Subject: Overhead spray boom for film greenhouses

Hello,

Our growers' cooperative runs watering machines in its members' greenhouses and pays for every repair. We need about 300 self-propelled overhead spray booms a year, because hand watering is uneven and takes too many hours.

Each truss has a pair of clips for M12 threaded rod, 700 mm apart and 2.65 m above the floor. Trusses stand every 3 m. The shortest house has three, and the boom must travel at least 4 m there. The same track must extend to 120 m. Beds are 5.4 m wide, and the bay is 6.8 m clear. Crop tops stand 550 to 700 mm above the floor and want the spray from half a metre above them.

It must run at up to 16.5 m/min, slow to 4 m/min, and pull 300 N, since it drags its own supply lines. The trusses are light: no more than 70 kg dry may move, and 105 kg in all with the shortest track.

Water comes through a 25 mm hose at 2 to 5 bar; everything must stand 6 bar. We need three application rates, liquid feed at 0.2 to 2 %, plain water at will, and either half of the width shut off. Power is 230 V single phase, 300 W at most. The air is wet, carries fertiliser and runs from 5 to 50 °C, so we ask for IP54. There must be a stop button at the controls and another within reach of the crop side. Nothing may restart when one is released.

Our fitters have hand tools and a ladder. Whatever wears from driving must come off with the boom still hanging, and spares should be ordinary catalogue items.

We aim to pay €2,900 ex works with the shortest track. You are a sheet and tube fabricator, so please plan on small moulds only, and on two welders.

Regards,
Technical purchasing

# The design

**What the house and the hose demand**

1. **Load cases.** I allow 62 kg dry moving mass and 6 kg of water. That is 667 N, or 334 N a rail. The drive must pull 300 N on wet rails, and the frame must survive a snag at motor torque. Water and fertiliser rule out bare steel on the trolley, so its frame is stainless 304.

**Hanging from light trusses**

2. **Rail section.** The rails are 33.7 x 3.2 mm steel pipe, galvanised. With two wheels of 167 N, 790 mm apart, centred in a 3 m span taken as simply supported, the moment is 167 x 1.105 = 185 N m. That gives 86 MPa in the plain pipe and a 22 mm dip, hose and the rail's own 3 mm not counted. Pipe of 26.9 mm would save weight but dip 48 mm.

3. **Hangers that let wheels pass.** A straight rod from above would block a wheel running on the rail's crown. Each hanger is therefore a 12 mm rod bent to a C, 58 mm out from the rail's axis, and it enters the pipe from the side. Its thread returns above the rail's axis, so the truss sees a straight pull.

4. **Extension.** The shortest track is a 3,800 mm and a 2,480 mm length. The joint lies 600 mm past a truss, where bending is low. An inner pipe and two M6 bolts join each rail. Further 6 m lengths go in there.

**Getting 300 N from a wet pipe**

5. **Pinch drive.** Rubber-tyred top wheels would be simplest. At a friction of 0.4, one driven axle grips with 334 x 0.4 = 134 N, and all four wheels with 267 N. Both fall short. A chain along 120 m would grip, but costs money for every metre. I press two rubber rollers up against the rails from below, with four free wheels on top.

6. **Springs.** Each spring is compressed from 58 to 43.75 mm at 35 N/mm, which gives 500 N. The drive's weight and the rail's bow take some of that. At least 385 N and 425 N remain, so the grip is 810 x 0.4 = 324 N. The bearing units float in slots, so the rollers follow the rail.

7. **One motor, one shaft.** A 180 W motor gives 1.23 N m. Through a 10:1 worm gearbox at 80 % that is 9.8 N m, or 490 N at the 20 mm roller radius. Grip, not torque, sets the limit in the wet. Top speed needs 131 rpm at the shaft and 1,310 rpm at the motor. Two motors would need matching and cost more. With 480 N of pressure and 245 N of pull on a roller, the 17 mm bearing seat sees at most 539 N x 87 mm = 47 N m, or 97 MPa.

8. **Staying on.** Grooved acetal wheels run on catalogue 6001 bearings. A 5 mm keeper reaches under the rail at each wheel with a 2 mm gap, so a snag cannot lift a wheel out of its 7 mm groove. Its foot is a separate piece on two M6 bolts: a keeper in one piece would allow only those 2 mm of lift, and a wheel must rise more than 7 mm to be drawn off.

**A long, light pipe**

9. **Spray line.** Eighteen bodies at 350 mm pitch put the outer tips 5,950 mm apart. From 500 mm up, a 110° fan wets 1,430 mm, so four fans overlap. Bought triple turrets give three rates without tools.

10. **Stays instead of a truss.** The 25 x 1.2 mm pipe reaches 2,580 mm past each post. At about 14 N/m it would droop some 60 mm. Eight wire stays hold it level and brace it fore and aft. A welded lattice would do the same with far more welding.

11. **Posts.** Two 25 mm square tubes slide in U-bolts, which gives 208 mm of height. Telescoping tubes would add pieces and trap dirt.

**Water and feed**

12. **Two parallel routes.** After the filter, one solenoid valve feeds a water-driven injector and the other bypasses it. With the injector always in line, the coarse tips (18 x 2.46 L/min = 2.66 m³/h at 3 bar) would overrun its 2.5 m³/h even on plain water. An electric dosing pump would need more wiring and control. A bought regulator between the dosing valve and the injector holds the feed to 2.5 bar. Two ball valves shut either half, and a third divides the spray pipe.

13. **Hose and cord.** They hang in loops from twelve carriers on the right rail. A reel would need a water swivel and slip rings. A tow arm on the side plate takes the pull, so filter and cable gland do not.

**Control in a wet house**

14. **Speed and stopping.** An inverter makes three-phase power and sets the speed. Whisker switches trip 100 mm before the buffers; a 0.4 s ramp from full speed takes 55 mm, and delay in the controls about 10 mm more. Two latching stop buttons drop a contactor that cuts inverter and valves. A separate reset is needed, and then a new command.

15. **Sealed box.** Vents would admit spray. Losses of 25 W over 0.53 m² at 5.5 W/m²K warm the box by about 9 K. The box is painted mild steel, which is cheaper than stainless and can be recoated.

**How it is made at 300 a year**

- Side plates, lugs, brackets and box: laser-cut, and bent where needed. No press tools.
- Frame tubes, posts and rails: sawn stock, drilled in jigs. Welded-in sleeves stop thin tubes crushing under bolts.
- Shafts, axles, wheels, bushes and threaded pipes: turned from bar or pipe.
- Hangers, strikers and carrier hooks: bent rod; pinch springs: coiled wire.
- Hose saddles: 3,600 a year justify a small injection mould. Roller tyres need a small rubber mould. These are the only two.
- Motor, gearbox, bearings, valves, injector, nozzles and all electrics but the controller board: bought.

**Putting it up and keeping it running**

1. Join the rails and hang them from the trusses.
2. Build the trolley with its springs drawn down, roll it on from the open end, and run the release nuts back.
3. Fit the under-rail buffer, carriers, strikers and end buffers.
4. Bolt the hanging frame to the side plates with four M10 bolts.
5. Fit the control box, then the manifold.
6. Clamp on posts and spray pipe, level it with the stays, then fit the hoses.
7. To change a roller, draw down and take out the springs, undo the torque arm and the bearing bolts, and lower the drive clear of the rail. The roller then comes off after one end screw.
8. To change a top wheel, stop the trolley with the axle at that end 60 mm short of a truss, as a hanger beside the wheel would block it. Lower the drive in the same way, unbolt the two keeper feet at that end of the trolley, and lift the end 10 mm with a strap from the truss. The wheel then draws off after its end nut.

**Check against the request**

- Bed 5.4 m, bay 6.8 m: met; 5.95 m between outer tips, 6.12 m overall.
- Truss clips: met; the hanger threads span 2.62 to 2.70 m above the floor, 700 mm apart.
- Travel 4 m: met, 4.54 m between the buffers and 4.34 m between the switching points. Extension to 120 m: the rails allow it, but hose drag is to be tested, and long houses need more carriers and parking room. At 2.66 m³/h, 120 m of 25 mm hose also loses about 1.2 bar, so the least inlet pressure there must be worked out.
- Spray height: met without the additions and the hose; tips set from 1,022 to 1,230 mm, against 1,050 to 1,200 mm needed. The range is short: the rail's dip, 22 mm and 3 mm of its own, leaves about 4 mm to spare at the top, where the push-button station on the post meets the lower clamp. Another 12 kg on the trolley, filled tank included, would use that up (68 kg x 4 / 22). The hose's share must be worked out; the hanger threads let the rails go 10 mm higher.
- 16.5 m/min: met, at 1,310 of the motor's 1,400 rpm. 4 m/min: motor warmth at low speed is to be tested.
- Pull 300 N: to be tested. The calculated grip of 324 N rests on an assumed friction of 0.4, and the trolley's own rolling drag comes off it.
- Mass: open. The estimate of 62 kg moving and about 99 kg in all, plus 0.5 kg for the keeper feet and the regulator, leaves 5.5 kg for the additions, and 12 m of contact strip at 0.5 kg a metre would overrun that by 0.5 kg. They must be weighed, and any excess saved elsewhere.
- 25 mm supply hose: met, by the inlet barb. 2 to 5 bar: spray pattern at 2 bar to be tested. 6 bar: met for the spray pipe, at 6 MPa hoop stress, and for solenoid valves, regulator inlet and 19 mm hoses, rated 10 bar; hose joints, filter, injector, nozzle bodies, ball valves and press fittings are to be tested.
- Three rates, plain water, half shut-off: met. Feed at 0.2 to 2 %: missed, as no concentrate tank is carried; one must hang from the frame, its size and the added rail dip to be worked out. The injector suits fine and medium tips, but coarse tips across the full width would overrun it above about 2.7 bar; the regulator holds it to 2.5 bar (2.66 x √(2.5/3) = 2.43 m³/h), and the flow is to be measured, as only 3 % is spare.
- 230 V, 300 W: met by estimate at the rated pull; 300 N x 0.275 m/s through gearbox and a 60 % motor is 172 W, plus at most 36 W of 24 V supply and 25 W lost in the box: 233 W. A snag at full speed would draw 490 N x 0.275 m/s / (0.8 x 0.6) + 36 + 25 = 342 W, so the inverter's current limit is set, with a wattmeter in the mains lead, to stay under 300 W.
- IP54: to be tested. 5 to 50 °C: missed in full sun, when the inverter can trip; in shade the box reaches 59 °C against its 60 °C. A shade standing off the box and a larger box must be sized by test in full sun.
- Stop buttons: met at the control box; missed at the crop side, as the button on the post lies 2.2 m inside the bed's edge (2,700 - 504 mm). A pull cord along the spray pipe, or a button at each end of it, must join the stop circuit. No restart: met by the circuit.
- Hand tools and a ladder: enough for the joints made on site, all bolted, clamped or threaded, provided that the spray pipe's press fittings are crimped at the works and it travels in one piece, 6.12 m long. How the trolley is raised to 2.27 m is open; its weight and the tackle must be settled.
- Service while hanging: met for the rollers, by lowering the drive, and for the top wheels, by unbolting the keeper feet as well. A lift of 10 mm clears the 7 mm groove and leaves 3 mm for wear, which deepens it; the wheels are drawn off one at a time.
- Catalogue spares: met for bearings, motor, gearbox, valves and nozzles; missed for tyres, wheels, hose saddles, guide bushes, pinch springs and the controller board, which are ours. Pinch springs must become a catalogue size; will the buyer accept our stock for the rest?
- Two welders: open; 43 welded joins a boom make 12,900 a year, and their hours must be worked out.
- €2,900: not costed; parts and shop hours must be priced before release. One motor, stock tube, the painted box and only two small moulds serve it.

Other weak spots: nothing senses a person in the boom's path. Contact strips ahead of pipe and control box, both ways, must open the stop circuit, and the run-on be tested. The model below has no contact strips, crop-side stop, rail or post braces, concentrate tank, shade, larger box or catalogue pinch springs, and cannot be released without the strips, the stop and the braces. At the lowest setting a 490 N snag at the middle of the spray pipe puts 245 N x 986 mm into each post, about 250 MPa, which can bend it; the rated pull gives about 150 MPa. A snag near the pipe's end loads one post far more. The posts need a fore-and-aft brace, sized for that case; a thicker wall alone would not do. A full-speed overrun also loads the hanger threads hard, and that is to be tested. Sloping braces from rails to trusses must take that push, lest a hanger break and drop the boom; the light trusses must be checked for it.

design.py (build123d, millimetres) builds the pieces and their assembly, and ends with product, the parts list, where each made piece names the folder of its shop programs. Its other words: bodies: what moves as one, the first standing still; joins: how the copies of a body hold; joints: a tree, each at 0 in the pose drawn; stops: copies that meet at the end of a range; couples: gears, screws, belts and cables; followers: pushed along until they touch; springs: their two ends; cables: drawn only; order: each copy with the way it comes from, and how far; show: about six seconds of the product at work; stands: false if it is held, hung or bolted down; mounted: what a wall, door or bench holds; slings: cloth or cord fast to two bodies; yearly: how many are made in a year; spec: the ratings, loads, sizes and flows of such a product; turn: leaves its place by turning; drives: what moves each axis; tools: tool points with their payload; unit: two parts of one bought reducer or screw. Part 1 of 4:

FILE: design.py
"""Twin-rail greenhouse spray boom: track, pinch-drive trolley, control box, dosing line and spray pipe."""
from math import cos, radians, sin, sqrt, tan

from build123d import *


SIDES = (-1, 1)
RIGHT, LEFT, BACK, FRONT, UP, DOWN = (1, 0, 0), (-1, 0, 0), (0, 1, 0), (0, -1, 0), (0, 0, 1), (0, 0, -1)
CUT = Mode.SUBTRACT

# Fasteners, by thread
CLEAR = {3: 3.2, 4: 4.5, 5: 5.5, 6: 6.6, 8: 9, 10: 11, 12: 12.5}
PITCH = {3: 0.5, 4: 0.7, 5: 0.8, 6: 1, 8: 1.25, 10: 1.5, 12: 1.75, 16: 1.5, 22: 1.5}
FLATS = {4: 7, 5: 8, 6: 10, 8: 13, 10: 16, 12: 18, 16: 24}
HEAD_H = {5: 3.5, 6: 4, 8: 5.3, 10: 6.4, 12: 7.5}
NUT_H = {4: 3.2, 5: 4.7, 6: 5.2, 8: 6.8, 10: 8.4, 12: 10.8, 16: 14.8}
LOCK_NUT_H = {4: 5, 5: 6.2, 6: 7, 8: 9.2, 10: 11.4, 12: 14.4}
WASHER_T, THICK_WASHER_T = 1.6, 3

# Stainless stock
TUBE, TUBE_WALL, TUBE_R = 25, 1.5, 3
PLATE_T, PLATE_BEND_R, CORNER_R = 3, 4, 4
THICK_T, THICK_BEND_R = 5, 7
SLEEVE_D, SLEEVE_WALL, SLEEVE_HOLE = 10, 1.5, 10.2  # welded in where a bolt clamps across a tube

# Track, at its shortest: a first and an end length. Plain 6 m lengths, each with a joiner and two hangers, go in at the joint, to 120 m
GAUGE, RAIL_Z = 700, 2270
RAIL_D, RAIL_WALL = 33.7, 3.2
HANGER_D, HANGER_OUT, HANGER_H, HANGER_R, HANGER_THREAD, HANGER_TAP = 12, 58, 430, 20, 80, 14
HANGER_KNEE, HANGER_CRANK = 100, 60  # above the wheels the rod turns in, so that its thread stands over the rail
HANGER_Y, HANGER_PITCH = 1500, 3000
HANGER_YS = [HANGER_Y + k * HANGER_PITCH for k in (-1, 0, 1)]
ROD_ROOT = sqrt((RAIL_D / 2 - RAIL_WALL) ** 2 - (HANGER_D / 2) ** 2)  # a hanger's end bears on the rail's far wall
JOINT_Y = HANGER_Y + HANGER_PITCH / 5  # where the rail bends least: 70 N m
FIRST_RAIL, END_RAIL = (HANGER_YS[0] - 200, JOINT_Y), (JOINT_Y, HANGER_YS[-1] + 80)
JOINER_D, JOINER_L, JOINER_BOLT = 26.9, 300, 100  # 3/4 inch pipe in the 1 inch rail

# Hose carriers, parked on the right rail
CARRIERS, CARRIER_PITCH, CARRIER_Y = 12, 58, -702
PULLEY_ROOT, PULLEY_D, PULLEY_W, PULLEY_BORE = 24, 34, 28, 6.3
HOOK_D, HOOK_R, HOOK_OUT, HOOK_AXLE, HOOK_SLOPE = 6, 9, 60, 23, 35
HOOK_KNEE, HOOK_TIP, HOOK_THREAD, PULLEY_PLAY = 150, 32, 8.5, 0.2
HOOK_SWING = 66  # until it meets the rail
SUPPLY_D, CORD_D = 33, 8  # 25 mm supply hose and mains cord; the hose is cut to the bay and hung on site
SADDLE_R, SADDLE_SPAN, SADDLE_T, SADDLE_WING, SADDLE_DRAFT = 60, 42, 4, 18, 1
SADDLE_W, SADDLE_H = SUPPLY_D + 5, SUPPLY_D + CORD_D + 3  # inside the stirrup
SADDLE_NECK, SADDLE_EYE, SADDLE_BOSS = 28, 14, 24
SADDLE_DROP = SADDLE_BOSS / 2 + SADDLE_H  # from the eye to the crown of the trough
BAND_W, BAND_T, BAND_SLOT = 7.6, 1.5, 9  # the strap round hose and cord

# Trolley frame; heights from the rail's axis
FRAME_W, FRAME_FRONT, FRAME_L = 600, -425, 900
FRAME_TOP, FRAME_WAIST, FRAME_KNEE, BEAM_TOP, FRAME_BOTTOM = 65, 20, -87, -105, -125
TOP_FLANGE, BOTTOM_FLANGE = 35, 40
WAIST_YS, KEEL_YS = (-187, 330), (-35, 180)
SHELF_Y, BEAD_ROOM = 30, 4  # behind the crossbeam the keel drops to a shelf for the pinch spring
DRIVE_SLOT_W, DRIVE_SLOT_DIP, DRIVE_HOLE = 19, 32, 24  # the assembled drive slides in here
FLANGE_HOLE = 22  # from the web's outer face
CROSS_TUBE_L = 584
MID_TUBE_Y, DRIVE_TUBE_Y = -80, 116
CROSS_TUBE_YS = (FRAME_FRONT + TUBE / 2, MID_TUBE_Y, DRIVE_TUBE_Y, FRAME_FRONT + FRAME_L - TUBE / 2)
CROSS_TUBE_Z = RAIL_Z + FRAME_TOP - PLATE_T - TUBE / 2
WEB_X = FRAME_W / 2 - PLATE_T
EARTH_BOLT = (-285, 40)
FRAME_TIES, TIE_ROOM = [(125, MID_TUBE_Y), *((x, DRIVE_TUBE_Y) for x in (-160, -100, 90))], 5.2  # keep the leads off the drive shaft
LEAD_Z = CROSS_TUBE_Z - (TUBE + TIE_ROOM) / 2

# Wheels
GROOVE_R = RAIL_D / 2 + 1
WHEEL_ROOT, WHEEL_D, WHEEL_W, WHEEL_BORE = 50, 64, 40, 24
BEARING_BORE, BEARING_D, BEARING_W, BEARING_RING = 12, 28, 8, 17.1  # 6001
WHEEL_SEAT = BEARING_D - 0.1  # still tight at 50 C
SPACER_D, SPACER_BORE, SPACER_L = 16, 12.2, WHEEL_W - 2 * BEARING_W
AXLE_D, AXLE_THREAD, AXLE_TIP = 20, 16, 8
AXLE_YS = (FRAME_FRONT + 55, FRAME_FRONT + FRAME_L - 55)
AXLE_UP = (RAIL_D + WHEEL_ROOT) / 2
WHEEL_IN, WHEEL_OUT = (GAUGE - WHEEL_W) / 2, (GAUGE + WHEEL_W) / 2
AXLE_END = WHEEL_OUT + 13
EDGE = 0.5  # lead-in chamfer
KEEPER_W, KEEPER_REACH, KEEPER_GAP = 40, 65, 2  # a wheel can lift 2 mm in its 7 mm groove
KEEPER_BOLTS, KEEPER_EDGE = [(AXLE_UP, s * 10) for s in SIDES], 10  # the foot unbolts, so that a wheel can be lifted out and drawn off

# Pinch drive
ROLLER_ROOT, ROLLER_D, ROLLER_W, ROLLER_SQUEEZE = 40, 52, 50, 1  # 80 Shore A, as the pinch springs press it
HUB_D, HUB_BORE, TYRE_W = 28, 14, 44
SHAFT_Y, SHAFT_DOWN = 150, (RAIL_D + ROLLER_ROOT) / 2 - ROLLER_SQUEEZE
SHAFT_Z = RAIL_Z - SHAFT_DOWN
SHAFT_D, REDUCER_BORE, UNIT_BORE, SLIP = 20, 18, 17, 0.03  # seats
ROLLER_IN, SHAFT_END, SHAFT_TAP = (GAUGE - ROLLER_W) / 2, (GAUGE + ROLLER_W) / 2 - 1, 16
ROLLER_KEY, REDUCER_KEY, ROLLER_KEY_X = (5, 25, 3), (6, 50, 3.5), 342  # DIN 6885: width, length, depth in the shaft
UNIT_PITCH, UNIT_FOOT, UNIT_BOSS, UNIT_H, UNIT_RING_H = 90, 11, 60, 26, 33  # UCFL203
# The bearing units float on bushes in slots, each on a spring of 35 N/mm and 500 N. Between the wheels the rail bows from 1.5 mm down
# to 0.5 mm up; the units follow from -0.3 to +1.5, the pinch stays at 385 to 480 N a rail, and 1.5 mm is left for tyre wear
FLOAT = (-2, 3)
BUSH_D, BUSH_BORE, BUSH_FLANGE_T, BUSH_PLAY, SLIDE_WASHER_T = 16, 10.2, 3, 0.3, 1
BUSH_L = PLATE_T + SLIDE_WASHER_T + BUSH_PLAY
SPRING_D, SPRING_WIRE, SPRING_COILS, SPRING_FREE, SPRING_BOLT_L = 26, 4, 6, 58, 80
SEAT_SPIGOT, SEAT_THROAT, SEAT_BORE, SEAT_DEEP = 14, 13.3, 11, BUSH_FLANGE_T + PLATE_T + 1  # the seat snaps into a keyhole in the shelf
SPRING_FOOT = RAIL_Z + FRAME_BOTTOM + PLATE_T + BUSH_FLANGE_T
SPRING_L = SHAFT_Z - UNIT_BOSS / 2 - HEAD_H[10] - BUSH_FLANGE_T - SPRING_FOOT
RELEASE_GAP = FLOAT[1] + 1  # run up, the release nut draws the spring down and frees the roller
UNIT_X = WEB_X - SLIDE_WASHER_T
REDUCER_X, REDUCER_W, OUTPUT_W, WORM_DOWN, REDUCER_RATIO = 218, 71, 78, 40, 10  # NMRV040
REDUCER_PCD, REDUCER_SPIGOT, MOTOR_FACE, MOTOR_FLANGE_T = 75, 60, 70, 7
MOTOR_D, MOTOR_L = 120, 190
ARM_D, ARM_W, ARM_FOOT, ARM_BOLT, ARM_GAP = 92, 30, 36, 22, 6  # torque arm
ARM_X = REDUCER_X - REDUCER_W / 2
ARM_SLEEVE, ARM_BUSH_D = (12, 7, 2 * ARM_GAP + PLATE_T), 14  # outside, bore, length: the arm slides on it as the drive floats
ARM_TOP = CROSS_TUBE_Z - TUBE / 2 - ARM_GAP - SHAFT_Z

# End switches
SWITCH_Y, SWITCH_Z, SWITCH_SIZE = {-1: 365, 1: -170}, 2238, (48, 24, 28)
SWITCH_HOLES = [(-38, -8), (-14, 8)]
WHISKER_D, WHISKER_ROOT, WHISKER_L, TAB_W = 4, 10, 105, 48

# Ends of the travel
TRAVEL = (-550, 3990)
BUFFER_D, BUFFER_H, BUFFER_WASHER_T = 30, 36, 2.5  # the rubber stands well above the wheel's axis, so the tread stays off the washer
NEAR_STOP, FAR_STOP = (end + y + s * (WHEEL_ROOT + BUFFER_D) / 2 for end, y, s in zip(TRAVEL, AXLE_YS, SIDES))
BUFFER_YS = {-1: (NEAR_STOP, FAR_STOP), 1: (FIRST_RAIL[0] + 40, FAR_STOP)}  # on the right the carriers park ahead of the trolley
# The trolley's near buffer on the right hangs under the rail, where the carriers pass it, and meets the front keeper
KEEPER_BUFFER_Y, KEEPER_BUFFER_H = TRAVEL[0] + AXLE_YS[0] - (KEEPER_W + BUFFER_D) / 2, 12
PIN_D, PIN_L, PIN_HEAD_D, PIN_HEAD_T = 12, 39, 20, 2.5
STRIKER_D, STRIKER_IN, STRIKER_OUT, STRIKER_R, STRIKER_THREAD = 8, 28, 42, 12, 55
STRIKER_H, STRIKER_L, STRIKER_SLOPE, STRIKER_SPARE = 56, 200, 35, 35
# The switches trip 100 mm before the buffers (stopping takes 65) and stay pressed to 35 mm beyond them
STRIKER_Y = {s: end + SWITCH_Y[s] + s * (STRIKER_L - STRIKER_SPARE) for s, end in zip(SIDES, reversed(TRAVEL))}

# Tow arm: hose and cord are clipped to it in line with the saddles, and run on slack to the filter and the gland
TOW_Y, TOW_W, TOW_TOP, TOW_L = -320, 50, 52, 272
TOW_CLIP_W, TOW_CLIP_T = 20, 2
TOW_HOLES = [(-13, -172), (13, -172), (0, -130)]  # two hose clips, one cord clip

# Hanging frame
BEAM_H, BEAM_W = 60, 30
BEAM_Z = RAIL_Z + BEAM_TOP - BEAM_H / 2
LUG_BOLT_YS, LUG_BOLT_Z, LUG_EDGE = (-10, 70), -82, 17
POST_X, POST_L = 470, 1075
BEAM_L = 2 * (POST_X - TUBE / 2 - PLATE_T)
BAR_H, BAR_W, BAR_Z = 40, 15, 1620
HANGER_BAR_X, HANGER_BAR_L = 143, BEAM_Z - BEAM_H / 2 - BAR_Z - BAR_H / 2
HANGER_BAR_Z = BAR_Z + BAR_H / 2 + HANGER_BAR_L / 2
END_PLATE_W, BEAM_PLATE_H, BAR_PLATE_H, POST_CLAMP, VENT_D = 52, 112, 50, 43, 6
U_PITCH = TUBE + 6
HEIGHT = (-144, 64)  # all that the posts allow: down to the stop bolts, up to the jog station
POST_STOP = 10  # the stop bolt lies this far under the post's top

# Control box
BOX_W, BOX_H, BOX_DEEP, BOX_T, BOX_BEND_R, BOX_LIP, BOX_GAP = 350, 420, 150, 1.2, 1.2, 16, 0.2
BOX_Y, BOX_Z, BOX_BOLT_Z, SEAL_T = BAR_W / 2, 1853, 175, 2
DOOR_DEEP, DOOR_GAP, DOOR_OPEN, GASKET_W, GASKET_IN, GASKET_T = 11, 1.2, 175, 10, 4, 11.4
GASKET_WALL, GASKET_R = 1.5, 15  # hollow: about 0.06 N a mm of length, 85 N in all, 45 N on the cam and 0.7 N m at the knob
DOOR_Y = BOX_Y + BOX_DEEP + DOOR_GAP + DOOR_DEEP
HINGE_OUT, HINGE_T, HINGE_L, HINGE_SCREW_Y, HINGE_SCREW_Z, HINGE_ZS = 8, 2.5, 46, {-1: -10, 1: 5}, 18, (BOX_Z - 140, BOX_Z + 140)
HINGE_X, HINGE_Y = -BOX_W / 2 - HINGE_OUT, BOX_Y + BOX_DEEP + DOOR_GAP / 2
PANEL_THREAD, PANEL_HOLE = 22, 22.3  # IEC 60947-5-1 mounting hole
LOCK_AT, STOP_AT, START_AT, RESET_AT, SPEED_AT, LAMP_AT = (135, 0), (0, -120), (70, -40), (70, -120), (0, -40), (-70, -40)
LOCK_REACH, CAM_RAMP = DOOR_DEEP + DOOR_GAP + BOX_T, 5
DOOR_STUD, BOX_STUD, STUD_D, RADIO_AT = (-135, 20), (-110, 100), 5, (0, 120)
PANEL_DEVICES = (STOP_AT, START_AT, SPEED_AT, LAMP_AT, RADIO_AT, LOCK_AT, RESET_AT)
CLIP_BORE, CLIP_UP, CLIP_Z, BOX_CLIP_Y, DOOR_CLIP_X = 14, 9, 1800, 125, -115
GLAND_THREAD = 16
GLANDS = {"loom": (14, 50), "motor": (-14, 50), "mains": (28, 80), "station": (-28, 80)}  # x, depth
CHASSIS_W, CHASSIS_H, CHASSIS_T, CLINCH_D = 312, 380, 2, 5.4
CHASSIS_Y = BOX_Y + BOX_T + SEAL_T + NUT_H[6] + CHASSIS_T
INVERTER_AT, INVERTER_SIZE, INVERTER_HOLES = (-85, 80), (68, 132, 102), [(-24, 72), (24, -72)]
BOARD_AT, BOARD_W, BOARD_H, BOARD_T, STANDOFF_L, STANDOFF_D = (50, 85), 110, 80, 1.6, 10, 4.2
BOARD_HOLES = [(i * (BOARD_W / 2 - 5), j * (BOARD_H / 2 - 5)) for i in (-1, 0, 1) for j in SIDES]
SOCKETS = {"J1": (-38, -25), "J2": (-23, -25), "J3": (-4, -25), "J4": (17, -25), "J5": (37, -25), "J6": (37, 25), "J7": (12, 27)}
DIN_Z, DIN_L, DIN_H, DIN_SCREW = -60, 260, 7.5, 120  # EN 60715 top-hat rail
DIN_X = {"terminals": -79, "breaker": -25, "contactor": 25, "supply": 75}
PLUG_D, PLUG_AT = 52, (160, 1900)  # on the floor
LOOM_X, MOTOR_LEAD_X, LOOM_Y, LOOM_TIE_Z = 11, 2, 2, 1985  # the two cables that climb the box's back
JUNCTION_SIZE, JUNCTION_LUG = (80, 50, 36), 48
STATION_SIZE, STATION_Z, STATION_SCREW, BUTTON_Z, DRIVER_HOLE = (70, 135, 50), 1485.5, 35, 28, 9

# Water: ISO 228 pipe threads as (major diameter, pitch, length engaged)
G1, G12, G14 = (33.25, 2.309, 14), (20.96, 1.814, 12), (13.16, 1.337, 8)
BIG_PIPE, SMALL_PIPE = (33.7, 27.3), (21.3, 14.9)  # outside, bore
BIG_REACH, SMALL_REACH = 32, 24  # centre to face of tees and elbows
UPRIGHT_X, UPRIGHT_L, UPRIGHT_TOP = 228, 270, 2346
UPRIGHT_Y = MID_TUBE_Y - TUBE
MANIFOLD_Y, MANIFOLD_Z = UPRIGHT_Y - TUBE / 2 - BIG_PIPE[0] / 2, 2108
VALVE_X, VALVE_L, VALVE_LIFT, COIL_X = 133, 106, 6, 28
ELBOW_X, GAUGE_X, GAUGE_ROOT, GAUGE_UP, GAUGE_D = 342, 56, 16, 64, 50
SOCKET_D, SOCKET_L = 18, 12  # the gauge's weld socket
REGULATOR_L = 96
FILTER_L, FILTER_DIP, FILTER_ROLL, BOWL_ANGLE, BOWL_ROOT, BOWL_L = 160, 37, 18, 52, 115, 136
INJECTOR_X, LINE_Y, INJECTOR_Z, INJECTOR_PORT, INJECTOR_STROKE = -40, -75, 1733, 52, 30
BRACKET_W, BRACKET_H, BRACKET_PITCH, BRACKET_SCREW_Z = 96, 150, 60, INJECTOR_Z
DROP_X, BRANCH_Y, BALL_VALVE_XS, BALL_VALVE_L, CLIP_XS = 40, -42, (-172, 140), 56, (-118, 88)
HOSE_D, HOSE_BORE, BARB_L, BARB_D, BARB_ROOT, BARBS = 26, 19, 32, 20, 18.4, 4
TAIL_NECK, ADAPTER_HEX = 44, 8
SUCTION_D, SUCTION_BORE, SUCTION_BARB, SUCTION_DOWN = 12, 9, 9.6, 214

# Spray pipe
BOOM_Z, BOOM_HALF, PIPE_D, PIPE_WALL, SPIGOT_HOLE = 1250, 3050, 25, 1.2, 10
NOZZLES, NOZZLE_PITCH = 18, 350
NOZZLE_XS = [(k - (NOZZLES - 1) / 2) * NOZZLE_PITCH for k in range(NOZZLES)]
TURRET_Y, TURRET_DOWN, CAP_SEAT, STRAP_SCREW = 40, 42, 22, -21
FEED_X, SOCKET_STOP, SOCKET_END, FEED_BARB = 1380, 14, 33, 36
FOOT_L, FOOT_W, FOOT_CLAMP, FOOT_HEEL = 64, 52, 33, 19
POST_Z = BOOM_Z + PIPE_D / 2 + PLATE_T + POST_L / 2
SPREADER, SPREADER_L, SPREADER_Z, SPREADER_CLAMP, STAY_HOLE, STAY_EDGE = 30, 344, 1965, 18, 8, 8
STAYS = {"inner": (1605, 138), "outer": (2700, 158)}  # x on the pipe, y on the spreader
ROPE_D, EYE_R, EYE_SEAT, SHACKLE_UP, EYE_Y = 2.5, 7, 3.2, 26, 4
TIE_XS, POST_TIE_Z, POST_TIE_SHIFT = (610, 790, 980), 1405, 6
HOSE_ON_PIPE = BOOM_Z + (PIPE_D + HOSE_D) / 2


# ---------------------------------------------------------------- features

def at(point, z=UP, x=None):
    """A place whose z axis, and x axis if given, point the ways named."""
    return Location(Plane(origin=point, z_dir=z, x_dir=x or (BACK if abs(tuple(z)[0]) > 0.99 else Vector(RIGHT) - Vector(z).normalized() * Vector(z).normalized().X)))


def rod(start, way, length, d, mode=Mode.ADD):
    """A round boss or bore."""
    with Locations(at(start, way)):
        Cylinder(d / 2, length, align=(Align.CENTER, Align.CENTER, Align.MIN), mode=mode)


def block(xs, ys, zs, mode=Mode.ADD):
    with Locations((sum(xs) / 2, sum(ys) / 2, sum(zs) / 2)):
        Box(abs(xs[1] - xs[0]), abs(ys[1] - ys[0]), abs(zs[1] - zs[0]), mode=mode)


def hexagon(start, way, length, flats):
    with BuildSketch(Plane(at(start, way))) as outline:
        RegularPolygon(flats / 2, 6, major_radius=False)
    extrude(outline.sketch, length)


def slab(w, h, r, z0, z1, centre=(0, 0), mode=Mode.ADD):
    """A pad or pocket along z with round corners."""
    with BuildSketch(Plane.XY.offset(z0)) as outline:
        with Locations(centre):
            RectangleRounded(w, h, r)
    extrude(outline.sketch, z1 - z0, mode=mode)


def turned(points, mode=Mode.ADD, place=Location()):
    """A profile of (radius, z) revolved about z."""
    with BuildSketch(Plane.XZ) as profile:
        with BuildLine():
            Polyline(*points, close=True)
        make_face()
    revolve(profile.sketch.moved(place).faces(), Axis.Z.located(place), mode=mode)


def swept(path, d, bore=0):
    """Wire or hose along a path."""
    with BuildSketch(Plane(origin=path @ 0, z_dir=path % 0)) as section:
        Circle(d / 2)
        if bore:
            Circle(bore / 2, mode=CUT)
    sweep(section.sketch, path)


def bent_wire(corners, d, radius):
    points = [Vector(corner) for corner in corners]
    with BuildLine() as path:
        start = points[0]
        for a, b, c in zip(points, points[1:], points[2:]):
            into, out = (b - a).normalized(), (c - b).normalized()
            setback = radius * tan(radians(into.get_angle(out) / 2))
            Line(start, b - into * setback)
            start = TangentArc(b - into * setback, b + out * setback, tangent=into) @ 1
        Line(start, points[-1])
    swept(path.wire(), d)


def box_tube(w, h, length):
    """Rectangular tube along z, about its middle."""
    slab(w, h, TUBE_R, -length / 2, length / 2)
    slab(w - 2 * TUBE_WALL, h - 2 * TUBE_WALL, TUBE_R - TUBE_WALL, -length / 2, length / 2, mode=CUT)


def drilled(holes):
    """Holes as (mouth, way, depth, diameter)."""
    for hole in holes:
        rod(*hole, CUT)


def pierced(centres, d, z0=0, depth=PLATE_T):
    drilled([((x, y, z0), UP, depth, d) for x, y in centres])


def rail_groove(root):
    Torus(root / 2 + GROOVE_R, GROOVE_R, mode=CUT)


def barb_profile(z, crest=BARB_D, root=BARB_ROOT):
    """Saw teeth that start at z and taper toward the tip."""
    step = BARB_L / BARBS
    return [p for k in range(BARBS) for p in ((root / 2, z + k * step), (crest / 2, z + k * step + 2), (crest / 2, z + k * step + 3))] + [(root / 2, z + BARB_L)]


def on_circle(d, count, start=45):
    return [(d / 2 * cos(radians(start + k * 360 / count)), d / 2 * sin(radians(start + k * 360 / count))) for k in range(count)]


# ---------------------------------------------------------------- track

def rail_holes(side, span):
    mouth, inward, middle = side * RAIL_D / 2, (-side, 0, 0), sum(span) / 2
    holes = ([((mouth, y, 0), inward, 8, CLEAR[HANGER_D]) for y in HANGER_YS]
             + [((-mouth, y, 0), (side, 0, 0), 8, CLEAR[6]) for y in HANGER_YS]
             + [((0, y, RAIL_D / 2), DOWN, RAIL_D, CLEAR[12]) for y in BUFFER_YS[side]]
             + [((mouth, JOINT_Y + s * JOINER_BOLT, 0), inward, RAIL_D, CLEAR[6]) for s in SIDES]
             + [((mouth, STRIKER_Y[side], 0), inward, RAIL_D, CLEAR[STRIKER_D])])
    if side > 0:
        holes += [((0, KEEPER_BUFFER_Y, -RAIL_D / 2), UP, 8, CLEAR[PIN_D]), ((mouth, KEEPER_BUFFER_Y, 0), inward, RAIL_D, CLEAR[6])]
    return [((x, y - middle, z), *rest) for (x, y, z), *rest in holes if span[0] < y < span[1]]


def track_pipe(d, length, holes):
    with BuildPart() as part:
        rod((0, -length / 2, 0), BACK, length, d)
        rod((0, -length / 2, 0), BACK, length, d - 2 * RAIL_WALL, CUT)
        drilled(holes)
    return part.part


def rail(side, span):
    """Diameter, length and holes."""
    return RAIL_D, span[1] - span[0], rail_holes(side, span)


JOINER = (JOINER_D, JOINER_L, [((JOINER_D / 2, s * JOINER_BOLT, 0), LEFT, JOINER_D, CLEAR[6]) for s in SIDES])


def make_left_rail():
    return track_pipe(*rail(-1, FIRST_RAIL))


def make_right_rail():
    return track_pipe(*rail(1, FIRST_RAIL))


def make_left_end_rail():
    return track_pipe(*rail(-1, END_RAIL))


def make_right_end_rail():
    return track_pipe(*rail(1, END_RAIL))


def make_rail_joiner():
    return track_pipe(*JOINER)


HANGER_PATH = [(0, 0, HANGER_H), (0, 0, HANGER_KNEE + HANGER_OUT / tan(radians(HANGER_CRANK))), (HANGER_OUT, 0, HANGER_KNEE), (HANGER_OUT, 0, 0),
               (-ROD_ROOT, 0, 0)]
HANGER_CORE = (HANGER_PATH[-1], RIGHT, HANGER_TAP + 4, 6 - PITCH[6])
STRIKER_PATH = [(-STRIKER_IN, 0, 0), (STRIKER_OUT, 0, 0), (STRIKER_OUT, -STRIKER_H / tan(radians(STRIKER_SLOPE)), -STRIKER_H), (STRIKER_OUT, -STRIKER_L, -STRIKER_H)]
HOOK_SHOULDER = PULLEY_W / 2 + 6
HOOK_LOW = HOOK_KNEE + (HOOK_OUT + HOOK_R) * tan(radians(HOOK_SLOPE))
HOOK_PATH = [(HOOK_AXLE, 0, 0), (-HOOK_SHOULDER, 0, 0), (-HOOK_OUT, 0, HOOK_SHOULDER - HOOK_OUT), (-HOOK_OUT, 0, -HOOK_KNEE), (HOOK_R, 0, -HOOK_LOW),
             (HOOK_R, 0, HOOK_TIP - HOOK_LOW)]


def make_rail_hanger():
    """Enters the rail from the side, between the flanges of wheels and rollers, and is drawn tight by an M6 screw; M12 at the truss."""
    with BuildPart() as part:
        bent_wire(HANGER_PATH, HANGER_D, HANGER_R)
        drilled([(HANGER_PATH[-1], RIGHT, HANGER_TAP, 6), HANGER_CORE])
    return part.part


def make_striker():
    """A ramp that holds the whisker down to the end of the travel; turning it between its nuts sets the trip."""
    with BuildPart() as part:
        bent_wire(STRIKER_PATH, STRIKER_D, STRIKER_R)
    return part.part


PIN_PROFILE = [(PIN_HEAD_D / 2, 0), (PIN_D / 2, 0), (PIN_D / 2, PIN_L - 1), (PIN_D / 2 - 1, PIN_L)]
PIN_HOLE = ((PIN_D / 2, 0, KEEPER_BUFFER_H + RAIL_D / 2), LEFT, PIN_D, CLEAR[6])


def make_buffer_pin():
    """Carries the keeper's buffer. It enters the rail from below and hangs on a cross bolt, so the crown stays whole."""
    with BuildPart() as part:
        turned([(0, -PIN_HEAD_T), (PIN_HEAD_D / 2, -PIN_HEAD_T), *PIN_PROFILE, (0, PIN_L)])
        drilled([PIN_HOLE])
    return part.part


def make_carrier_hook():
    with BuildPart() as part:
        bent_wire(HOOK_PATH, HOOK_D, HOOK_R)
    return part.part


def make_carrier_wheel():
    with BuildPart() as part:
        Cylinder(PULLEY_D / 2, PULLEY_W)
        rail_groove(PULLEY_ROOT)
        Hole(PULLEY_BORE / 2)
    return part.part


SADDLE_HANG = HOOK_LOW - HOOK_R * (tan(radians(45 + HOOK_SLOPE / 2)) - 1) + (SADDLE_EYE - HOOK_D) / 2 - SADDLE_T ** 2 / (8 * HOOK_R - 4 * HOOK_D)


def arch_point(radius, angle):
    """On the saddle's arch, at an angle from its crown."""
    return radius * sin(radians(angle)), radius * cos(radians(angle)) - SADDLE_R - SADDLE_DROP


def make_hose_saddle():
    """A closed stirrup, centred under its eye, on two arched wings; the eye lets it swivel 50 degrees on the hook. The hose runs along x."""
    half, boss, neck, wing, low = SADDLE_W / 2, SADDLE_BOSS / 2, SADDLE_NECK / 2, SADDLE_WING / 2, -SADDLE_DROP - SADDLE_R / 2
    centre = (0, -SADDLE_DROP - SADDLE_R)
    with BuildPart() as part:
        with BuildSketch(Plane.YZ):
            Polygon((0, -boss), (half - 3, -boss), (half, -boss - 3), (half, low), (half + SADDLE_T, low), (half + SADDLE_T, 2 - boss), (boss, boss / 2),
                    (boss / 2, boss), (0, boss), align=None)
            mirror(about=Plane.YZ)
        extrude(amount=SADDLE_R, taper=SADDLE_DRAFT)
        mirror(about=Plane.YZ)
        with BuildSketch(Plane.XZ):  # the cheeks narrow toward the eye
            Polygon((0, low), (neck, low), (neck, -SADDLE_DROP), (SADDLE_T / 2, 2 - boss), (SADDLE_T / 2, SADDLE_BOSS), (0, SADDLE_BOSS), align=None)
            mirror(about=Plane.YZ)
        extrude(amount=SADDLE_W, both=True, mode=Mode.INTERSECT)
        with BuildPart():  # floor and wings
            with BuildSketch(Plane.XZ):
                with Locations(centre):
                    Circle(SADDLE_R)
                Polygon(centre, arch_point(2 * SADDLE_R, SADDLE_SPAN), arch_point(2 * SADDLE_R, -SADDLE_SPAN), align=None, mode=Mode.INTERSECT)
            extrude(amount=half + SADDLE_T / 2, both=True)
            with BuildSketch() as plan:
                Polygon((0, 0), (SADDLE_R, 0), (SADDLE_R, wing - 1), (neck, wing + 1), (neck, SADDLE_W), (0, SADDLE_W), align=None)
                fillet(plan.vertices().sort_by_distance((neck, wing))[0], SADDLE_T)
                mirror(about=Plane.YZ)
                mirror(about=Plane.XZ)
            extrude(amount=low, dir=UP, mode=Mode.INTERSECT)
        rod((0, -SADDLE_W, centre[1]), BACK, 2 * SADDLE_W, 2 * (SADDLE_R - SADDLE_T), CUT)
        rod((-SADDLE_T, 0, 0), RIGHT, 2 * SADDLE_T, SADDLE_EYE, CUT)
        for s in SIDES:
            block((-BAND_SLOT / 2, BAND_SLOT / 2), (s * (half - 3), s * (half - 0.5)), (low, -SADDLE_DROP + 1), CUT)
    return part.part


# ---------------------------------------------------------------- trolley

def side_plate(side):
    """A channel whose web deepens to a keel; x = 0 is the web's outer face."""
    rear, step, mid = FRAME_FRONT + FRAME_L, BEAM_TOP + BEAD_ROOM, PLATE_T / 2
    with BuildPart() as part:
        with BuildSketch(Plane.XZ):
            with BuildLine():
                FilletPolyline((-TOP_FLANGE, FRAME_TOP), (0, FRAME_TOP), (0, FRAME_BOTTOM), (-BOTTOM_FLANGE, FRAME_BOTTOM), radius=PLATE_BEND_R + PLATE_T)
                FilletPolyline((-TOP_FLANGE, FRAME_TOP - PLATE_T), (-PLATE_T, FRAME_TOP - PLATE_T), (-PLATE_T, FRAME_BOTTOM + PLATE_T),
                               (-BOTTOM_FLANGE, FRAME_BOTTOM + PLATE_T), radius=PLATE_BEND_R)
                Line((-TOP_FLANGE, FRAME_TOP), (-TOP_FLANGE, FRAME_TOP - PLATE_T))
                Line((-BOTTOM_FLANGE, FRAME_BOTTOM), (-BOTTOM_FLANGE, FRAME_BOTTOM + PLATE_T))
            make_face()
        extrude(amount=FRAME_L, both=True)
        with BuildSketch(Plane.YZ):
            Polygon((FRAME_FRONT, FRAME_TOP + mid), (FRAME_FRONT, FRAME_WAIST), (WAIST_YS[0], FRAME_WAIST), (KEEL_YS[0], FRAME_KNEE), (KEEL_YS[0], step),
                    (SHELF_Y, step), (SHELF_Y, FRAME_BOTTOM - mid), (KEEL_YS[1], FRAME_BOTTOM - mid), (KEEL_YS[1], FRAME_KNEE), (WAIST_YS[1], FRAME_WAIST),
                    (rear, FRAME_WAIST), (rear, FRAME_TOP + mid), align=None)
        extrude(amount=2 * BOTTOM_FLANGE, both=True, mode=Mode.INTERSECT)
        with BuildSketch(Plane.YZ):
            with Locations([(y, AXLE_UP) for y in AXLE_YS]):
                Circle(AXLE_THREAD / 2 + 0.15)
            with Locations([(SHAFT_Y + s * UNIT_PITCH / 2, sum(FLOAT) / 2 - SHAFT_DOWN) for s in SIDES]):
                SlotOverall(BUSH_D + FLOAT[1] - FLOAT[0], BUSH_D + BUSH_PLAY, rotation=90)
            with Locations([(y, LUG_BOLT_Z) for y in LUG_BOLT_YS]):
                Circle(CLEAR[10] / 2)
            with Locations((SHAFT_Y, -SHAFT_DOWN)):
                Circle(DRIVE_HOLE / 2)
                Rectangle(UNIT_PITCH, DRIVE_SLOT_W, rotation=-DRIVE_SLOT_DIP, align=(Align.MIN, Align.CENTER))
            if side < 0:
                with Locations(EARTH_BOLT):
                    Circle(CLEAR[8] / 2)
        extrude(amount=-PLATE_T, mode=CUT)
        with BuildSketch(Plane.XY.offset(FRAME_BOTTOM)):
            with Locations((-FLANGE_HOLE, SHAFT_Y)):
                Circle((SEAT_SPIGOT + BUSH_PLAY) / 2)
                Rectangle(SEAT_THROAT, KEEL_YS[1] - SHAFT_Y, align=(Align.CENTER, Align.MIN))
        extrude(amount=PLATE_T, mode=CUT)
        if side < 0:
            mirror(about=Plane.YZ, mode=Mode.REPLACE)
    return part.part


def make_left_side_plate():
    return side_plate(-1)


def make_right_side_plate():
    return side_plate(1)


def tube_piece(w, h, length, holes=()):
    with BuildPart() as part:
        box_tube(w, h, length)
        drilled(holes)
    return part.part


def across(depth, zs, d):
    """Holes through both walls of a tube, along y."""
    return [((0, -depth / 2, z), BACK, depth, d) for z in zs]


# Sawn tubes: width, depth, length, holes
CROSS_TUBE = (TUBE, TUBE, CROSS_TUBE_L, [])
DRIVE_TUBE = (TUBE, TUBE, CROSS_TUBE_L, across(TUBE, [ARM_X - ARM_BOLT], SLEEVE_HOLE))
UPRIGHT_Z, MANIFOLD_U_PITCH = UPRIGHT_TOP - UPRIGHT_L / 2, BIG_PIPE[0] + 6
UPRIGHT = (TUBE, TUBE, UPRIGHT_L, across(TUBE, [z + s * pitch / 2 - UPRIGHT_Z for z, pitch in ((CROSS_TUBE_Z, U_PITCH), (MANIFOLD_Z, MANIFOLD_U_PITCH)) for s in SIDES], SLEEVE_HOLE))
CROSSBEAM = (BEAM_H, BEAM_W, BEAM_L, [((0, BEAM_W / 2, s * JUNCTION_LUG), FRONT, 2 * TUBE_WALL, 3.3) for s in SIDES])
LOWER_BAR = (BAR_H, BAR_W, BEAM_L, across(BAR_W, [*CLIP_XS, *(INJECTOR_X + s * BRACKET_PITCH / 2 for s in SIDES)], SLEEVE_HOLE))
HANGER_BAR = (TUBE, BAR_W, HANGER_BAR_L, across(BAR_W, [BOX_Z + s * BOX_BOLT_Z - HANGER_BAR_Z for s in SIDES], SLEEVE_HOLE))
POST = (TUBE, TUBE, POST_L, [((0, wall * TUBE / 2, STATION_Z + s * STATION_SCREW - POST_Z), (0, -wall, 0), 2 * TUBE_WALL, d)
                             for s in SIDES for wall, d in ((1, CLEAR[4]), (-1, DRIVER_HOLE))]
        + [((-TUBE / 2, 0, POST_L / 2 - POST_STOP), RIGHT, TUBE, CLEAR[6])])


def make_cross_tube():
    return tube_piece(*CROSS_TUBE)


def make_drive_cross_tube():
    return tube_piece(*DRIVE_TUBE)


def make_upright():
    return tube_piece(*UPRIGHT)


def make_crossbeam():
    return tube_piece(*CROSSBEAM)


def make_lower_bar():
    return tube_piece(*LOWER_BAR)


def make_hanger_bar():
    return tube_piece(*HANGER_BAR)


def make_post():
    return tube_piece(*POST)


def step_down(d, start, end, lead=EDGE):
    """One seat of a shaft, from its shoulder to its chamfered end."""
    return [(d / 2, start), (d / 2, end - lead), (d / 2 - lead, end)]


AXLE_PROFILE = [(AXLE_D / 2, WEB_X), *step_down(AXLE_THREAD, WEB_X, WHEEL_IN, 1), *step_down(BEARING_BORE - 0.01, WHEEL_IN, WHEEL_OUT - EDGE),
                *step_down(AXLE_TIP, WHEEL_OUT - EDGE, AXLE_END, 1)]
UNIT_IN, OUTPUT_IN = UNIT_X - UNIT_RING_H, REDUCER_X - OUTPUT_W / 2
SHAFT_SHOULDER = UNIT_IN - 1  # room for the frame's tolerance; the collars locate the shaft
SHAFT_SEATS = [*step_down(UNIT_BORE - SLIP, SHAFT_SHOULDER, ROLLER_IN), *step_down(HUB_BORE - SLIP, ROLLER_IN, SHAFT_END)]
SHAFT_PROFILES = {-1: [(SHAFT_D / 2, SHAFT_SHOULDER), *SHAFT_SEATS],
                  1: [(SHAFT_D / 2, OUTPUT_IN), ((REDUCER_BORE - SLIP) / 2, OUTPUT_IN), ((REDUCER_BORE - SLIP) / 2, SHAFT_SHOULDER), *SHAFT_SEATS]}
REDUCER_SPACER = (25, REDUCER_BORE + 0.2, UNIT_IN - OUTPUT_IN - OUTPUT_W - 0.3)
SHAFT_KEYS = [(-ROLLER_KEY_X, HUB_BORE, ROLLER_KEY), (REDUCER_X, REDUCER_BORE, REDUCER_KEY), (ROLLER_KEY_X, HUB_BORE, ROLLER_KEY)]


def both_ends(lower, upper):
    return [(0, -lower[-1][1]), *((r, -z) for r, z in reversed(lower)), *upper, (0, upper[-1][1])]


def make_axle():
    """Stands still and ties the side plates together: M16 at the webs, bearing seats, M8 tips."""
    with BuildPart() as part:
        turned(both_ends(AXLE_PROFILE, AXLE_PROFILE))
    return part.part


def make_wheel():
    with BuildPart() as part:
        Cylinder(WHEEL_D / 2, WHEEL_W)
        Hole(WHEEL_BORE / 2)
        for s in SIDES:
            rod((0, 0, s * WHEEL_W / 2), (0, 0, -s), BEARING_W, WHEEL_SEAT, CUT)
        ends = part.edges().filter_by(GeomType.CIRCLE).group_by(Axis.Z)
        chamfer(ends[0] + ends[-1], EDGE)
        rail_groove(WHEEL_ROOT)
    return part.part


def ring(d, bore, length):
    with BuildPart() as part:
        rod((0, 0, 0), UP, length, d)
        Hole(bore / 2)
    return part.part


def sleeve(length):
    return ring(SLEEVE_D, SLEEVE_D - 2 * SLEEVE_WALL, length)


def make_upright_sleeve():
    return sleeve(TUBE)


def make_bar_sleeve():
    return sleeve(BAR_W)


def make_arm_sleeve():
    return ring(*ARM_SLEEVE)


def make_wheel_spacer():
    return ring(SPACER_D, SPACER_BORE, SPACER_L)


def make_reducer_spacer():
    return ring(*REDUCER_SPACER)


BUSH_PROFILE = [(SPRING_D / 2, 0), *step_down(BUSH_D, 0, BUSH_L)]
SEAT_PROFILE = [(SPRING_D / 2, BUSH_FLANGE_T), *step_down(SEAT_SPIGOT, BUSH_FLANGE_T, SEAT_DEEP)]


def make_guide_bush():
    """Bolted to a bearing unit, it slides in the side plate's slot; one more caps each spring."""
    with BuildPart() as part:
        turned([(0, -BUSH_FLANGE_T), (SPRING_D / 2, -BUSH_FLANGE_T), *BUSH_PROFILE, (0, BUSH_L)])
        Hole(BUSH_BORE / 2)
    return part.part


def make_spring_seat():
    """Centres the spring on the shelf and guides its bolt."""
    with BuildPart() as part:
        turned(both_ends(SEAT_PROFILE, BUSH_PROFILE))
        Hole(SEAT_BORE / 2)
    return part.part


def make_pinch_spring():
    return ring(SPRING_D, SPRING_D - 2 * SPRING_WIRE, SPRING_L)


def make_keeper():
    """Hangs under the axle's nut and carries a foot; x points down."""
    with BuildPart() as part:
        with BuildSketch():
            Circle(KEEPER_W / 2)
            Rectangle(AXLE_UP + KEEPER_EDGE, KEEPER_W, align=(Align.MIN, Align.CENTER))
            Circle(AXLE_THREAD / 2 + 0.15, mode=CUT)
        extrude(amount=THICK_T)
        pierced(KEEPER_BOLTS, CLEAR[6], 0, THICK_T)
    return part.part


def make_keeper_foot():
    """Bolted to the keeper's inner face, it reaches beneath the rail; drawn from the keeper's origin."""
    drop = AXLE_UP + RAIL_D / 2 + KEEPER_GAP + THICK_T
    with BuildPart() as part:
        block((AXLE_UP - KEEPER_EDGE, drop - THICK_BEND_R - THICK_T), (-KEEPER_W / 2, KEEPER_W / 2), (-THICK_T, 0))
        flange(at((drop, 0, -THICK_T), UP, RIGHT), KEEPER_W, KEEPER_REACH + THICK_T, THICK_T, THICK_BEND_R)
        fillet(part.edges().filter_by(Axis.X).group_by(Axis.Z)[-1], CORNER_R)
        pierced(KEEPER_BOLTS, CLEAR[6], -THICK_T, THICK_T)
    return part.part


def make_tow_arm():
    with BuildPart() as part:
        slab(TOW_W, TOW_L, CORNER_R, 0, THICK_T, (0, TOW_TOP - TOW_L / 2))
        pierced(TOW_HOLES, CLEAR[6], 0, THICK_T)
    return part.part


def make_drive_shaft():
    with BuildPart() as part:
        turned(both_ends(SHAFT_PROFILES[-1], SHAFT_PROFILES[1]))
        for z, seat, (width, length, depth) in SHAFT_KEYS:
            with BuildSketch(Plane(at((0, seat / 2 - depth, z), BACK, UP))):
                SlotOverall(length, width)
            extrude(amount=width, mode=CUT)
        for s in SIDES:
            rod((0, 0, s * SHAFT_END), (0, 0, -s), SHAFT_TAP, 6, CUT)
            rod((0, 0, s * SHAFT_END), (0, 0, -s), SHAFT_TAP + 3, 6 - PITCH[6], CUT)
    return part.part


def keyway_top(bore, key):
    return bore / 2 + key[0] - key[2] + 0.3


def make_roller_hub():
    with BuildPart() as part:
        Cylinder(HUB_D / 2, ROLLER_W)
        Hole(HUB_BORE / 2)
        chamfer(part.edges().filter_by(GeomType.CIRCLE), EDGE)
        block((0, keyway_top(HUB_BORE, ROLLER_KEY)), (-ROLLER_KEY[0] / 2, ROLLER_KEY[0] / 2), (-ROLLER_W, ROLLER_W), CUT)
    return part.part


def make_roller_tyre():
    """Vulcanised on its hub."""
    with BuildPart() as part:
        Cylinder(ROLLER_D / 2, TYRE_W)
        fillet(part.edges().filter_by(GeomType.CIRCLE), 2)
        rail_groove(ROLLER_ROOT)
        Hole(HUB_D / 2)
    return part.part


def make_torque_arm():
    """A ring on the reducer's spigot, with a foot under the cross tube; x runs along the rails."""
    middle, bend = DRIVE_TUBE_Y - SHAFT_Y, PLATE_BEND_R + PLATE_T
    with BuildPart() as part:
        with BuildSketch():
            Circle(ARM_D / 2)
            Polygon((-ARM_D / 2, 0), (middle + ARM_W / 2, 0), (middle + ARM_W / 2, ARM_TOP - bend), (middle - ARM_W / 2, ARM_TOP - bend),
                    (middle - ARM_W / 2, ARM_D / 3), align=None)
            Circle(REDUCER_SPIGOT / 2 + 0.2, mode=CUT)
            with Locations(on_circle(REDUCER_PCD, 4)):
                Circle(CLEAR[6] / 2, mode=CUT)
        extrude(amount=-PLATE_T)
        flange(at((middle, ARM_TOP, 0), DOWN, BACK), ARM_W, ARM_FOOT, PLATE_T, PLATE_BEND_R)
        rod((middle, ARM_TOP, -ARM_BOLT), FRONT, PLATE_T, ARM_BUSH_D, CUT)
    return part.part


def flange(corner, width, height, t, r):
    """A square bend and its leg. corner: the sharp outer corner, x pointing out of the sheet's edge and z along the leg."""
    plane = Plane(corner * Location(Plane.XZ))
    with BuildSketch(plane) as section:
        with Locations((-r - t, r + t)):
            Circle(r + t)
            Circle(r, mode=CUT)
            Rectangle(r + t, r + t, align=(Align.MIN, Align.MAX), mode=Mode.INTERSECT)
        with Locations((0, r + t)):
            Rectangle(t, height - r - t, align=(Align.MAX, Align.MIN))
    extrude(section.sketch, width / 2, both=True)


def make_switch_tab():
    """Welded into the side plate's corner; its origin lies on the whisker's axis."""
    top, relief = RAIL_Z + FRAME_TOP - PLATE_T - SWITCH_Z, PLATE_BEND_R + 2
    low = -SWITCH_SIZE[2] / 2 - 3
    with BuildPart() as part:
        with BuildSketch() as outline:
            Polygon((-TAB_W, low), (0, low), (0, top - relief), (-relief, top), (PLATE_T - TOP_FLANGE + 3, top), (-TAB_W, -low), align=None)
            fillet(outline.vertices().group_by(Axis.Y)[0], CORNER_R)
        extrude(amount=PLATE_T / 2, both=True)
        pierced(SWITCH_HOLES, CLEAR[4], -PLATE_T / 2)
    return part.part


# ---------------------------------------------------------------- hanging frame and boom

def clamp_plate(height, clamps):
    with BuildPart() as part:
        slab(END_PLATE_W, height, CORNER_R, 0, PLATE_T)
        pierced([(s * U_PITCH / 2, y) for s in SIDES for y in clamps], CLEAR[6])
        pierced([(0, 0)], VENT_D)
    return part.part


def make_beam_end_plate():
    return clamp_plate(BEAM_PLATE_H, (-POST_CLAMP, POST_CLAMP))


def make_bar_end_plate():
    return clamp_plate(BAR_PLATE_H, (0,))


def make_beam_lug():
    """Welded astride the crossbeam and bolted to the side plate's web; y is the height from the rail's axis."""
    front, rear, top, low = LUG_BOLT_YS[0] - LUG_EDGE, LUG_BOLT_YS[1] + LUG_EDGE, LUG_BOLT_Z + LUG_EDGE, BEAM_TOP - BEAM_H
    with BuildPart() as part:
        with BuildSketch() as outline:
            Polygon((front, low), (-front, low), (rear, LUG_BOLT_Z - LUG_EDGE), (rear, top), (front, top), align=None)
            with Locations((0, low)):
                Rectangle(BEAM_W + 0.4, 2 * BEAM_H, mode=CUT)
            fillet(outline.vertices(), 2)
        extrude(amount=PLATE_T)
        pierced([(y, LUG_BOLT_Z) for y in LUG_BOLT_YS], CLEAR[10])
    return part.part


def make_post_foot():
    with BuildPart() as part:
        slab(FOOT_L, FOOT_W, CORNER_R, 0, PLATE_T, (FOOT_HEEL - FOOT_L / 2, 0))
        pierced([(-FOOT_CLAMP, s * U_PITCH / 2) for s in SIDES], CLEAR[6])
        pierced([(0, 0)], VENT_D)  # drains the post
    return part.part


def make_injector_bracket():
    with BuildPart() as part:
        slab(BRACKET_W, BRACKET_H, CORNER_R, 0, PLATE_T, (0, (BRACKET_H - BAR_H) / 2))
        pierced([(s * BRACKET_PITCH / 2, BRACKET_SCREW_Z - BAR_Z) for s in SIDES], 7)
        with BuildSketch():
            with GridLocations(BRACKET_PITCH, 0, 2, 1):  # slots take up the pipe threads' make-up
                SlotCenterToCenter(4, CLEAR[6], rotation=90)
        extrude(amount=PLATE_T, mode=CUT)
    return part.part


SPREADER_HOLES = ([((SPREADER - STAY_EDGE, 0, s * y), BACK, PLATE_T, STAY_HOLE) for _, y in STAYS.values() for s in SIDES]
                  + [((0, SPREADER_CLAMP, s * U_PITCH / 2), RIGHT, PLATE_T, CLEAR[6]) for s in SIDES])


def make_spreader():
    """An angle along the rails: the stays from its two ends brace the pipe fore and aft."""
    with BuildPart() as part:
        with BuildSketch():
            Rectangle(SPREADER, PLATE_T, align=Align.MIN)
            Rectangle(PLATE_T, SPREADER, align=Align.MIN)
        extrude(amount=SPREADER_L / 2, both=True)
        drilled(SPREADER_HOLES)
    return part.part


INNER_PIPE, OUTER_PIPE = (SOCKET_STOP, FEED_X - SOCKET_STOP), (FEED_X + SOCKET_STOP, BOOM_HALF)


def spigot_holes(start, end):
    return [((PIPE_D / 2, 0, x - start), LEFT, 5, SPIGOT_HOLE) for x in NOZZLE_XS if start < x < end]


def spray_pipe(start, end):
    with BuildPart() as part:
        rod((0, 0, 0), UP, end - start, PIPE_D)
        Hole(PIPE_D / 2 - PIPE_WALL)
        drilled(spigot_holes(start, end))
    return part.part


def make_inner_spray_pipe():
    return spray_pipe(*INNER_PIPE)


def make_outer_spray_pipe():
    return spray_pipe(*OUTER_PIPE)


# ---------------------------------------------------------------- control box (x across, y up, z toward the viewer)

def tray_edges():
    """Middle, outward way and flange width of the four edges of the door."""
    short = 2 * (BOX_BEND_R + BOX_T)
    return ([((s * BOX_W / 2, 0), (s, 0, 0), BOX_H - short) for s in SIDES] + [((0, s * BOX_H / 2), (0, s, 0), BOX_W - short) for s in SIDES])


def hinge_holes(way, face_y):
    return [((-BOX_W / 2, z + s * HINGE_SCREW_Z - BOX_Z, face_y - HINGE_Y - HINGE_SCREW_Y[way]), RIGHT, BOX_T, 2.3) for z in HINGE_ZS for s in SIDES]


BOX_BOLTS = [(i * HANGER_BAR_X, j * BOX_BOLT_Z) for i in SIDES for j in SIDES]

def make_box_body():
    """Back, side walls and their lips; roof and floor are welded in."""
    bend = BOX_BEND_R + BOX_T
    with BuildPart() as part:
        Box(BOX_W - 2 * bend, BOX_H, BOX_T, align=(Align.CENTER, Align.CENTER, Align.MAX))
        for s in SIDES:
            flange(at((s * BOX_W / 2, 0, 0), DOWN, (s, 0, 0)), BOX_H, BOX_DEEP - bend, BOX_T, BOX_BEND_R)
            flange(at((s * BOX_W / 2, 0, -BOX_DEEP), (-s, 0, 0), DOWN), BOX_H, BOX_LIP, BOX_T, BOX_BEND_R)
        pierced(BOX_BOLTS, 7.5, -BOX_T, BOX_T)
        drilled(hinge_holes(-1, BOX_Y))
    return part.part


def box_end(holes=()):
    """Roof or floor: z = 0 is its outer face, y runs from the box's back to the lip."""
    bend = BOX_BEND_R + BOX_T
    with BuildPart() as part:
        block((BOX_T - BOX_W / 2, BOX_W / 2 - BOX_T), (BOX_T, BOX_DEEP - bend), (0, BOX_T))
        fillet(part.edges().filter_by(Axis.Z).group_by(Axis.Y)[0], BOX_BEND_R)
        flange(at((0, BOX_DEEP, 0), UP, BACK), BOX_W - 2 * (BOX_LIP + BOX_GAP), BOX_LIP, BOX_T, BOX_BEND_R)
        drilled(holes)
    return part.part


def make_box_roof():
    return box_end()


def make_box_floor():
    return box_end([((*BOX_STUD, 0), UP, BOX_T, STUD_D), *(((*place, 0), UP, BOX_T, GLAND_THREAD + 0.3) for place in GLANDS.values())])


def make_box_door():
    bend = BOX_BEND_R + BOX_T
    with BuildPart() as part:
        Box(BOX_W - 2 * bend, BOX_H - 2 * bend, BOX_T, align=(Align.CENTER, Align.CENTER, Align.MIN))
        for (x, y), out, width in tray_edges():
            flange(at((x, y, 0), UP, out), width, DOOR_DEEP, BOX_T, BOX_BEND_R)
        pierced(PANEL_DEVICES, PANEL_HOLE, 0, BOX_T)
        pierced([DOOR_STUD], STUD_D, 0, BOX_T)
        drilled(hinge_holes(1, DOOR_Y))
    return part.part


def make_door_gasket():
    """A hollow D section, 15 mm high when free, drawn as the box's lip flattens it: by 24 %."""
    w, h = (size - 2 * GASKET_IN - GASKET_W for size in (BOX_W, BOX_H))
    with BuildPart() as part:
        with BuildSketch(mode=Mode.PRIVATE) as run:
            RectangleRounded(w, h, GASKET_R)
        with BuildSketch(Plane.XZ) as section:
            with Locations((w / 2, GASKET_T / 2)):
                Rectangle(GASKET_W, GASKET_T)
            fillet(section.vertices().group_by(Axis.Y)[-1], GASKET_W / 2 - 1)
            offset(amount=-GASKET_WALL, mode=CUT)
        sweep(section.sketch, run.sketch.wire())
        rod((0, -h / 2, GASKET_T / 3), BACK, GASKET_W, 2, CUT)  # vent
    return part.part


CHASSIS_NUTS = [(INVERTER_AT[0] + x, INVERTER_AT[1] + y) for x, y in INVERTER_HOLES] + [(s * DIN_SCREW, DIN_Z) for s in SIDES]
STANDOFFS = [(BOARD_AT[0] + x, BOARD_AT[1] + y) for x, y in BOARD_HOLES]


def make_mounting_plate():
    with BuildPart() as part:
        slab(CHASSIS_W, CHASSIS_H, CORNER_R, 0, CHASSIS_T)
        pierced(BOX_BOLTS, 7.5)
        pierced(CHASSIS_NUTS, CLINCH_D)
        pierced(STANDOFFS, STANDOFF_D)
    return part.part


def make_controller_board():
    with BuildPart() as part:
        Box(BOARD_W, BOARD_H, BOARD_T, align=(Align.CENTER, Align.CENTER, Align.MIN))
        pierced(BOARD_HOLES, CLEAR[3])
    return part.part


# ---------------------------------------------------------------- pipework

# Threaded pipes: stock, thread, clear length between the fittings
MANIFOLD_PIPE = (BIG_PIPE, G1, ELBOW_X - BIG_REACH - VALVE_X - VALVE_L / 2)
MANIFOLD_NIPPLE = (BIG_PIPE, G1, VALVE_X - VALVE_L / 2 - BIG_REACH)
RISER = Vector(0, LINE_Y - BRANCH_Y, INJECTOR_Z - BAR_Z)
DROP_PIPE = (SMALL_PIPE, G12, round(RISER.length - 2 * SMALL_REACH, 1))
LEFT_BRANCH, RIGHT_BRANCH = [(SMALL_PIPE, G12, abs(x - DROP_X) - SMALL_REACH - BALL_VALVE_L / 2) for x in BALL_VALVE_XS]
CLOSE_NIPPLE = (SMALL_PIPE, G12, DROP_X - SMALL_REACH - INJECTOR_X - INJECTOR_PORT)
REGULATOR_NIPPLE = (BIG_PIPE, G1, 4)
GAUGE_HOLE = ((0, BIG_PIPE[0] / 2, GAUGE_X - BIG_REACH), FRONT, 9, SOCKET_D)
THREAD_RUN, THREAD_LEAD = 1.5, 1.5


def pipe_end(stock, thread, z, way):
    """Profile of a threaded end, from the plain pipe to the tip; the fitting's face lies at z."""
    tip = z + way * thread[2]
    return [(stock[0] / 2, z - way * THREAD_RUN), (thread[0] / 2, z), (thread[0] / 2, tip - way * THREAD_LEAD), (thread[0] / 2 - THREAD_LEAD, tip)]


def threaded_pipe(stock, thread, clear, holes=()):
    with BuildPart() as part:
        turned([(stock[1] / 2, -thread[2]), *reversed(pipe_end(stock, thread, 0, -1)), *pipe_end(stock, thread, clear, 1), (stock[1] / 2, clear + thread[2])])
        drilled(holes)
    return part.part


def make_manifold_pipe():
    return threaded_pipe(*MANIFOLD_PIPE)


def make_manifold_nipple():
    return threaded_pipe(*MANIFOLD_NIPPLE)


def make_gauge_nipple():
    return threaded_pipe(*MANIFOLD_NIPPLE, [GAUGE_HOLE])


def make_drop_pipe():
    return threaded_pipe(*DROP_PIPE)


def make_left_branch_pipe():
    return threaded_pipe(*LEFT_BRANCH)


def make_right_branch_pipe():
    return threaded_pipe(*RIGHT_BRANCH)
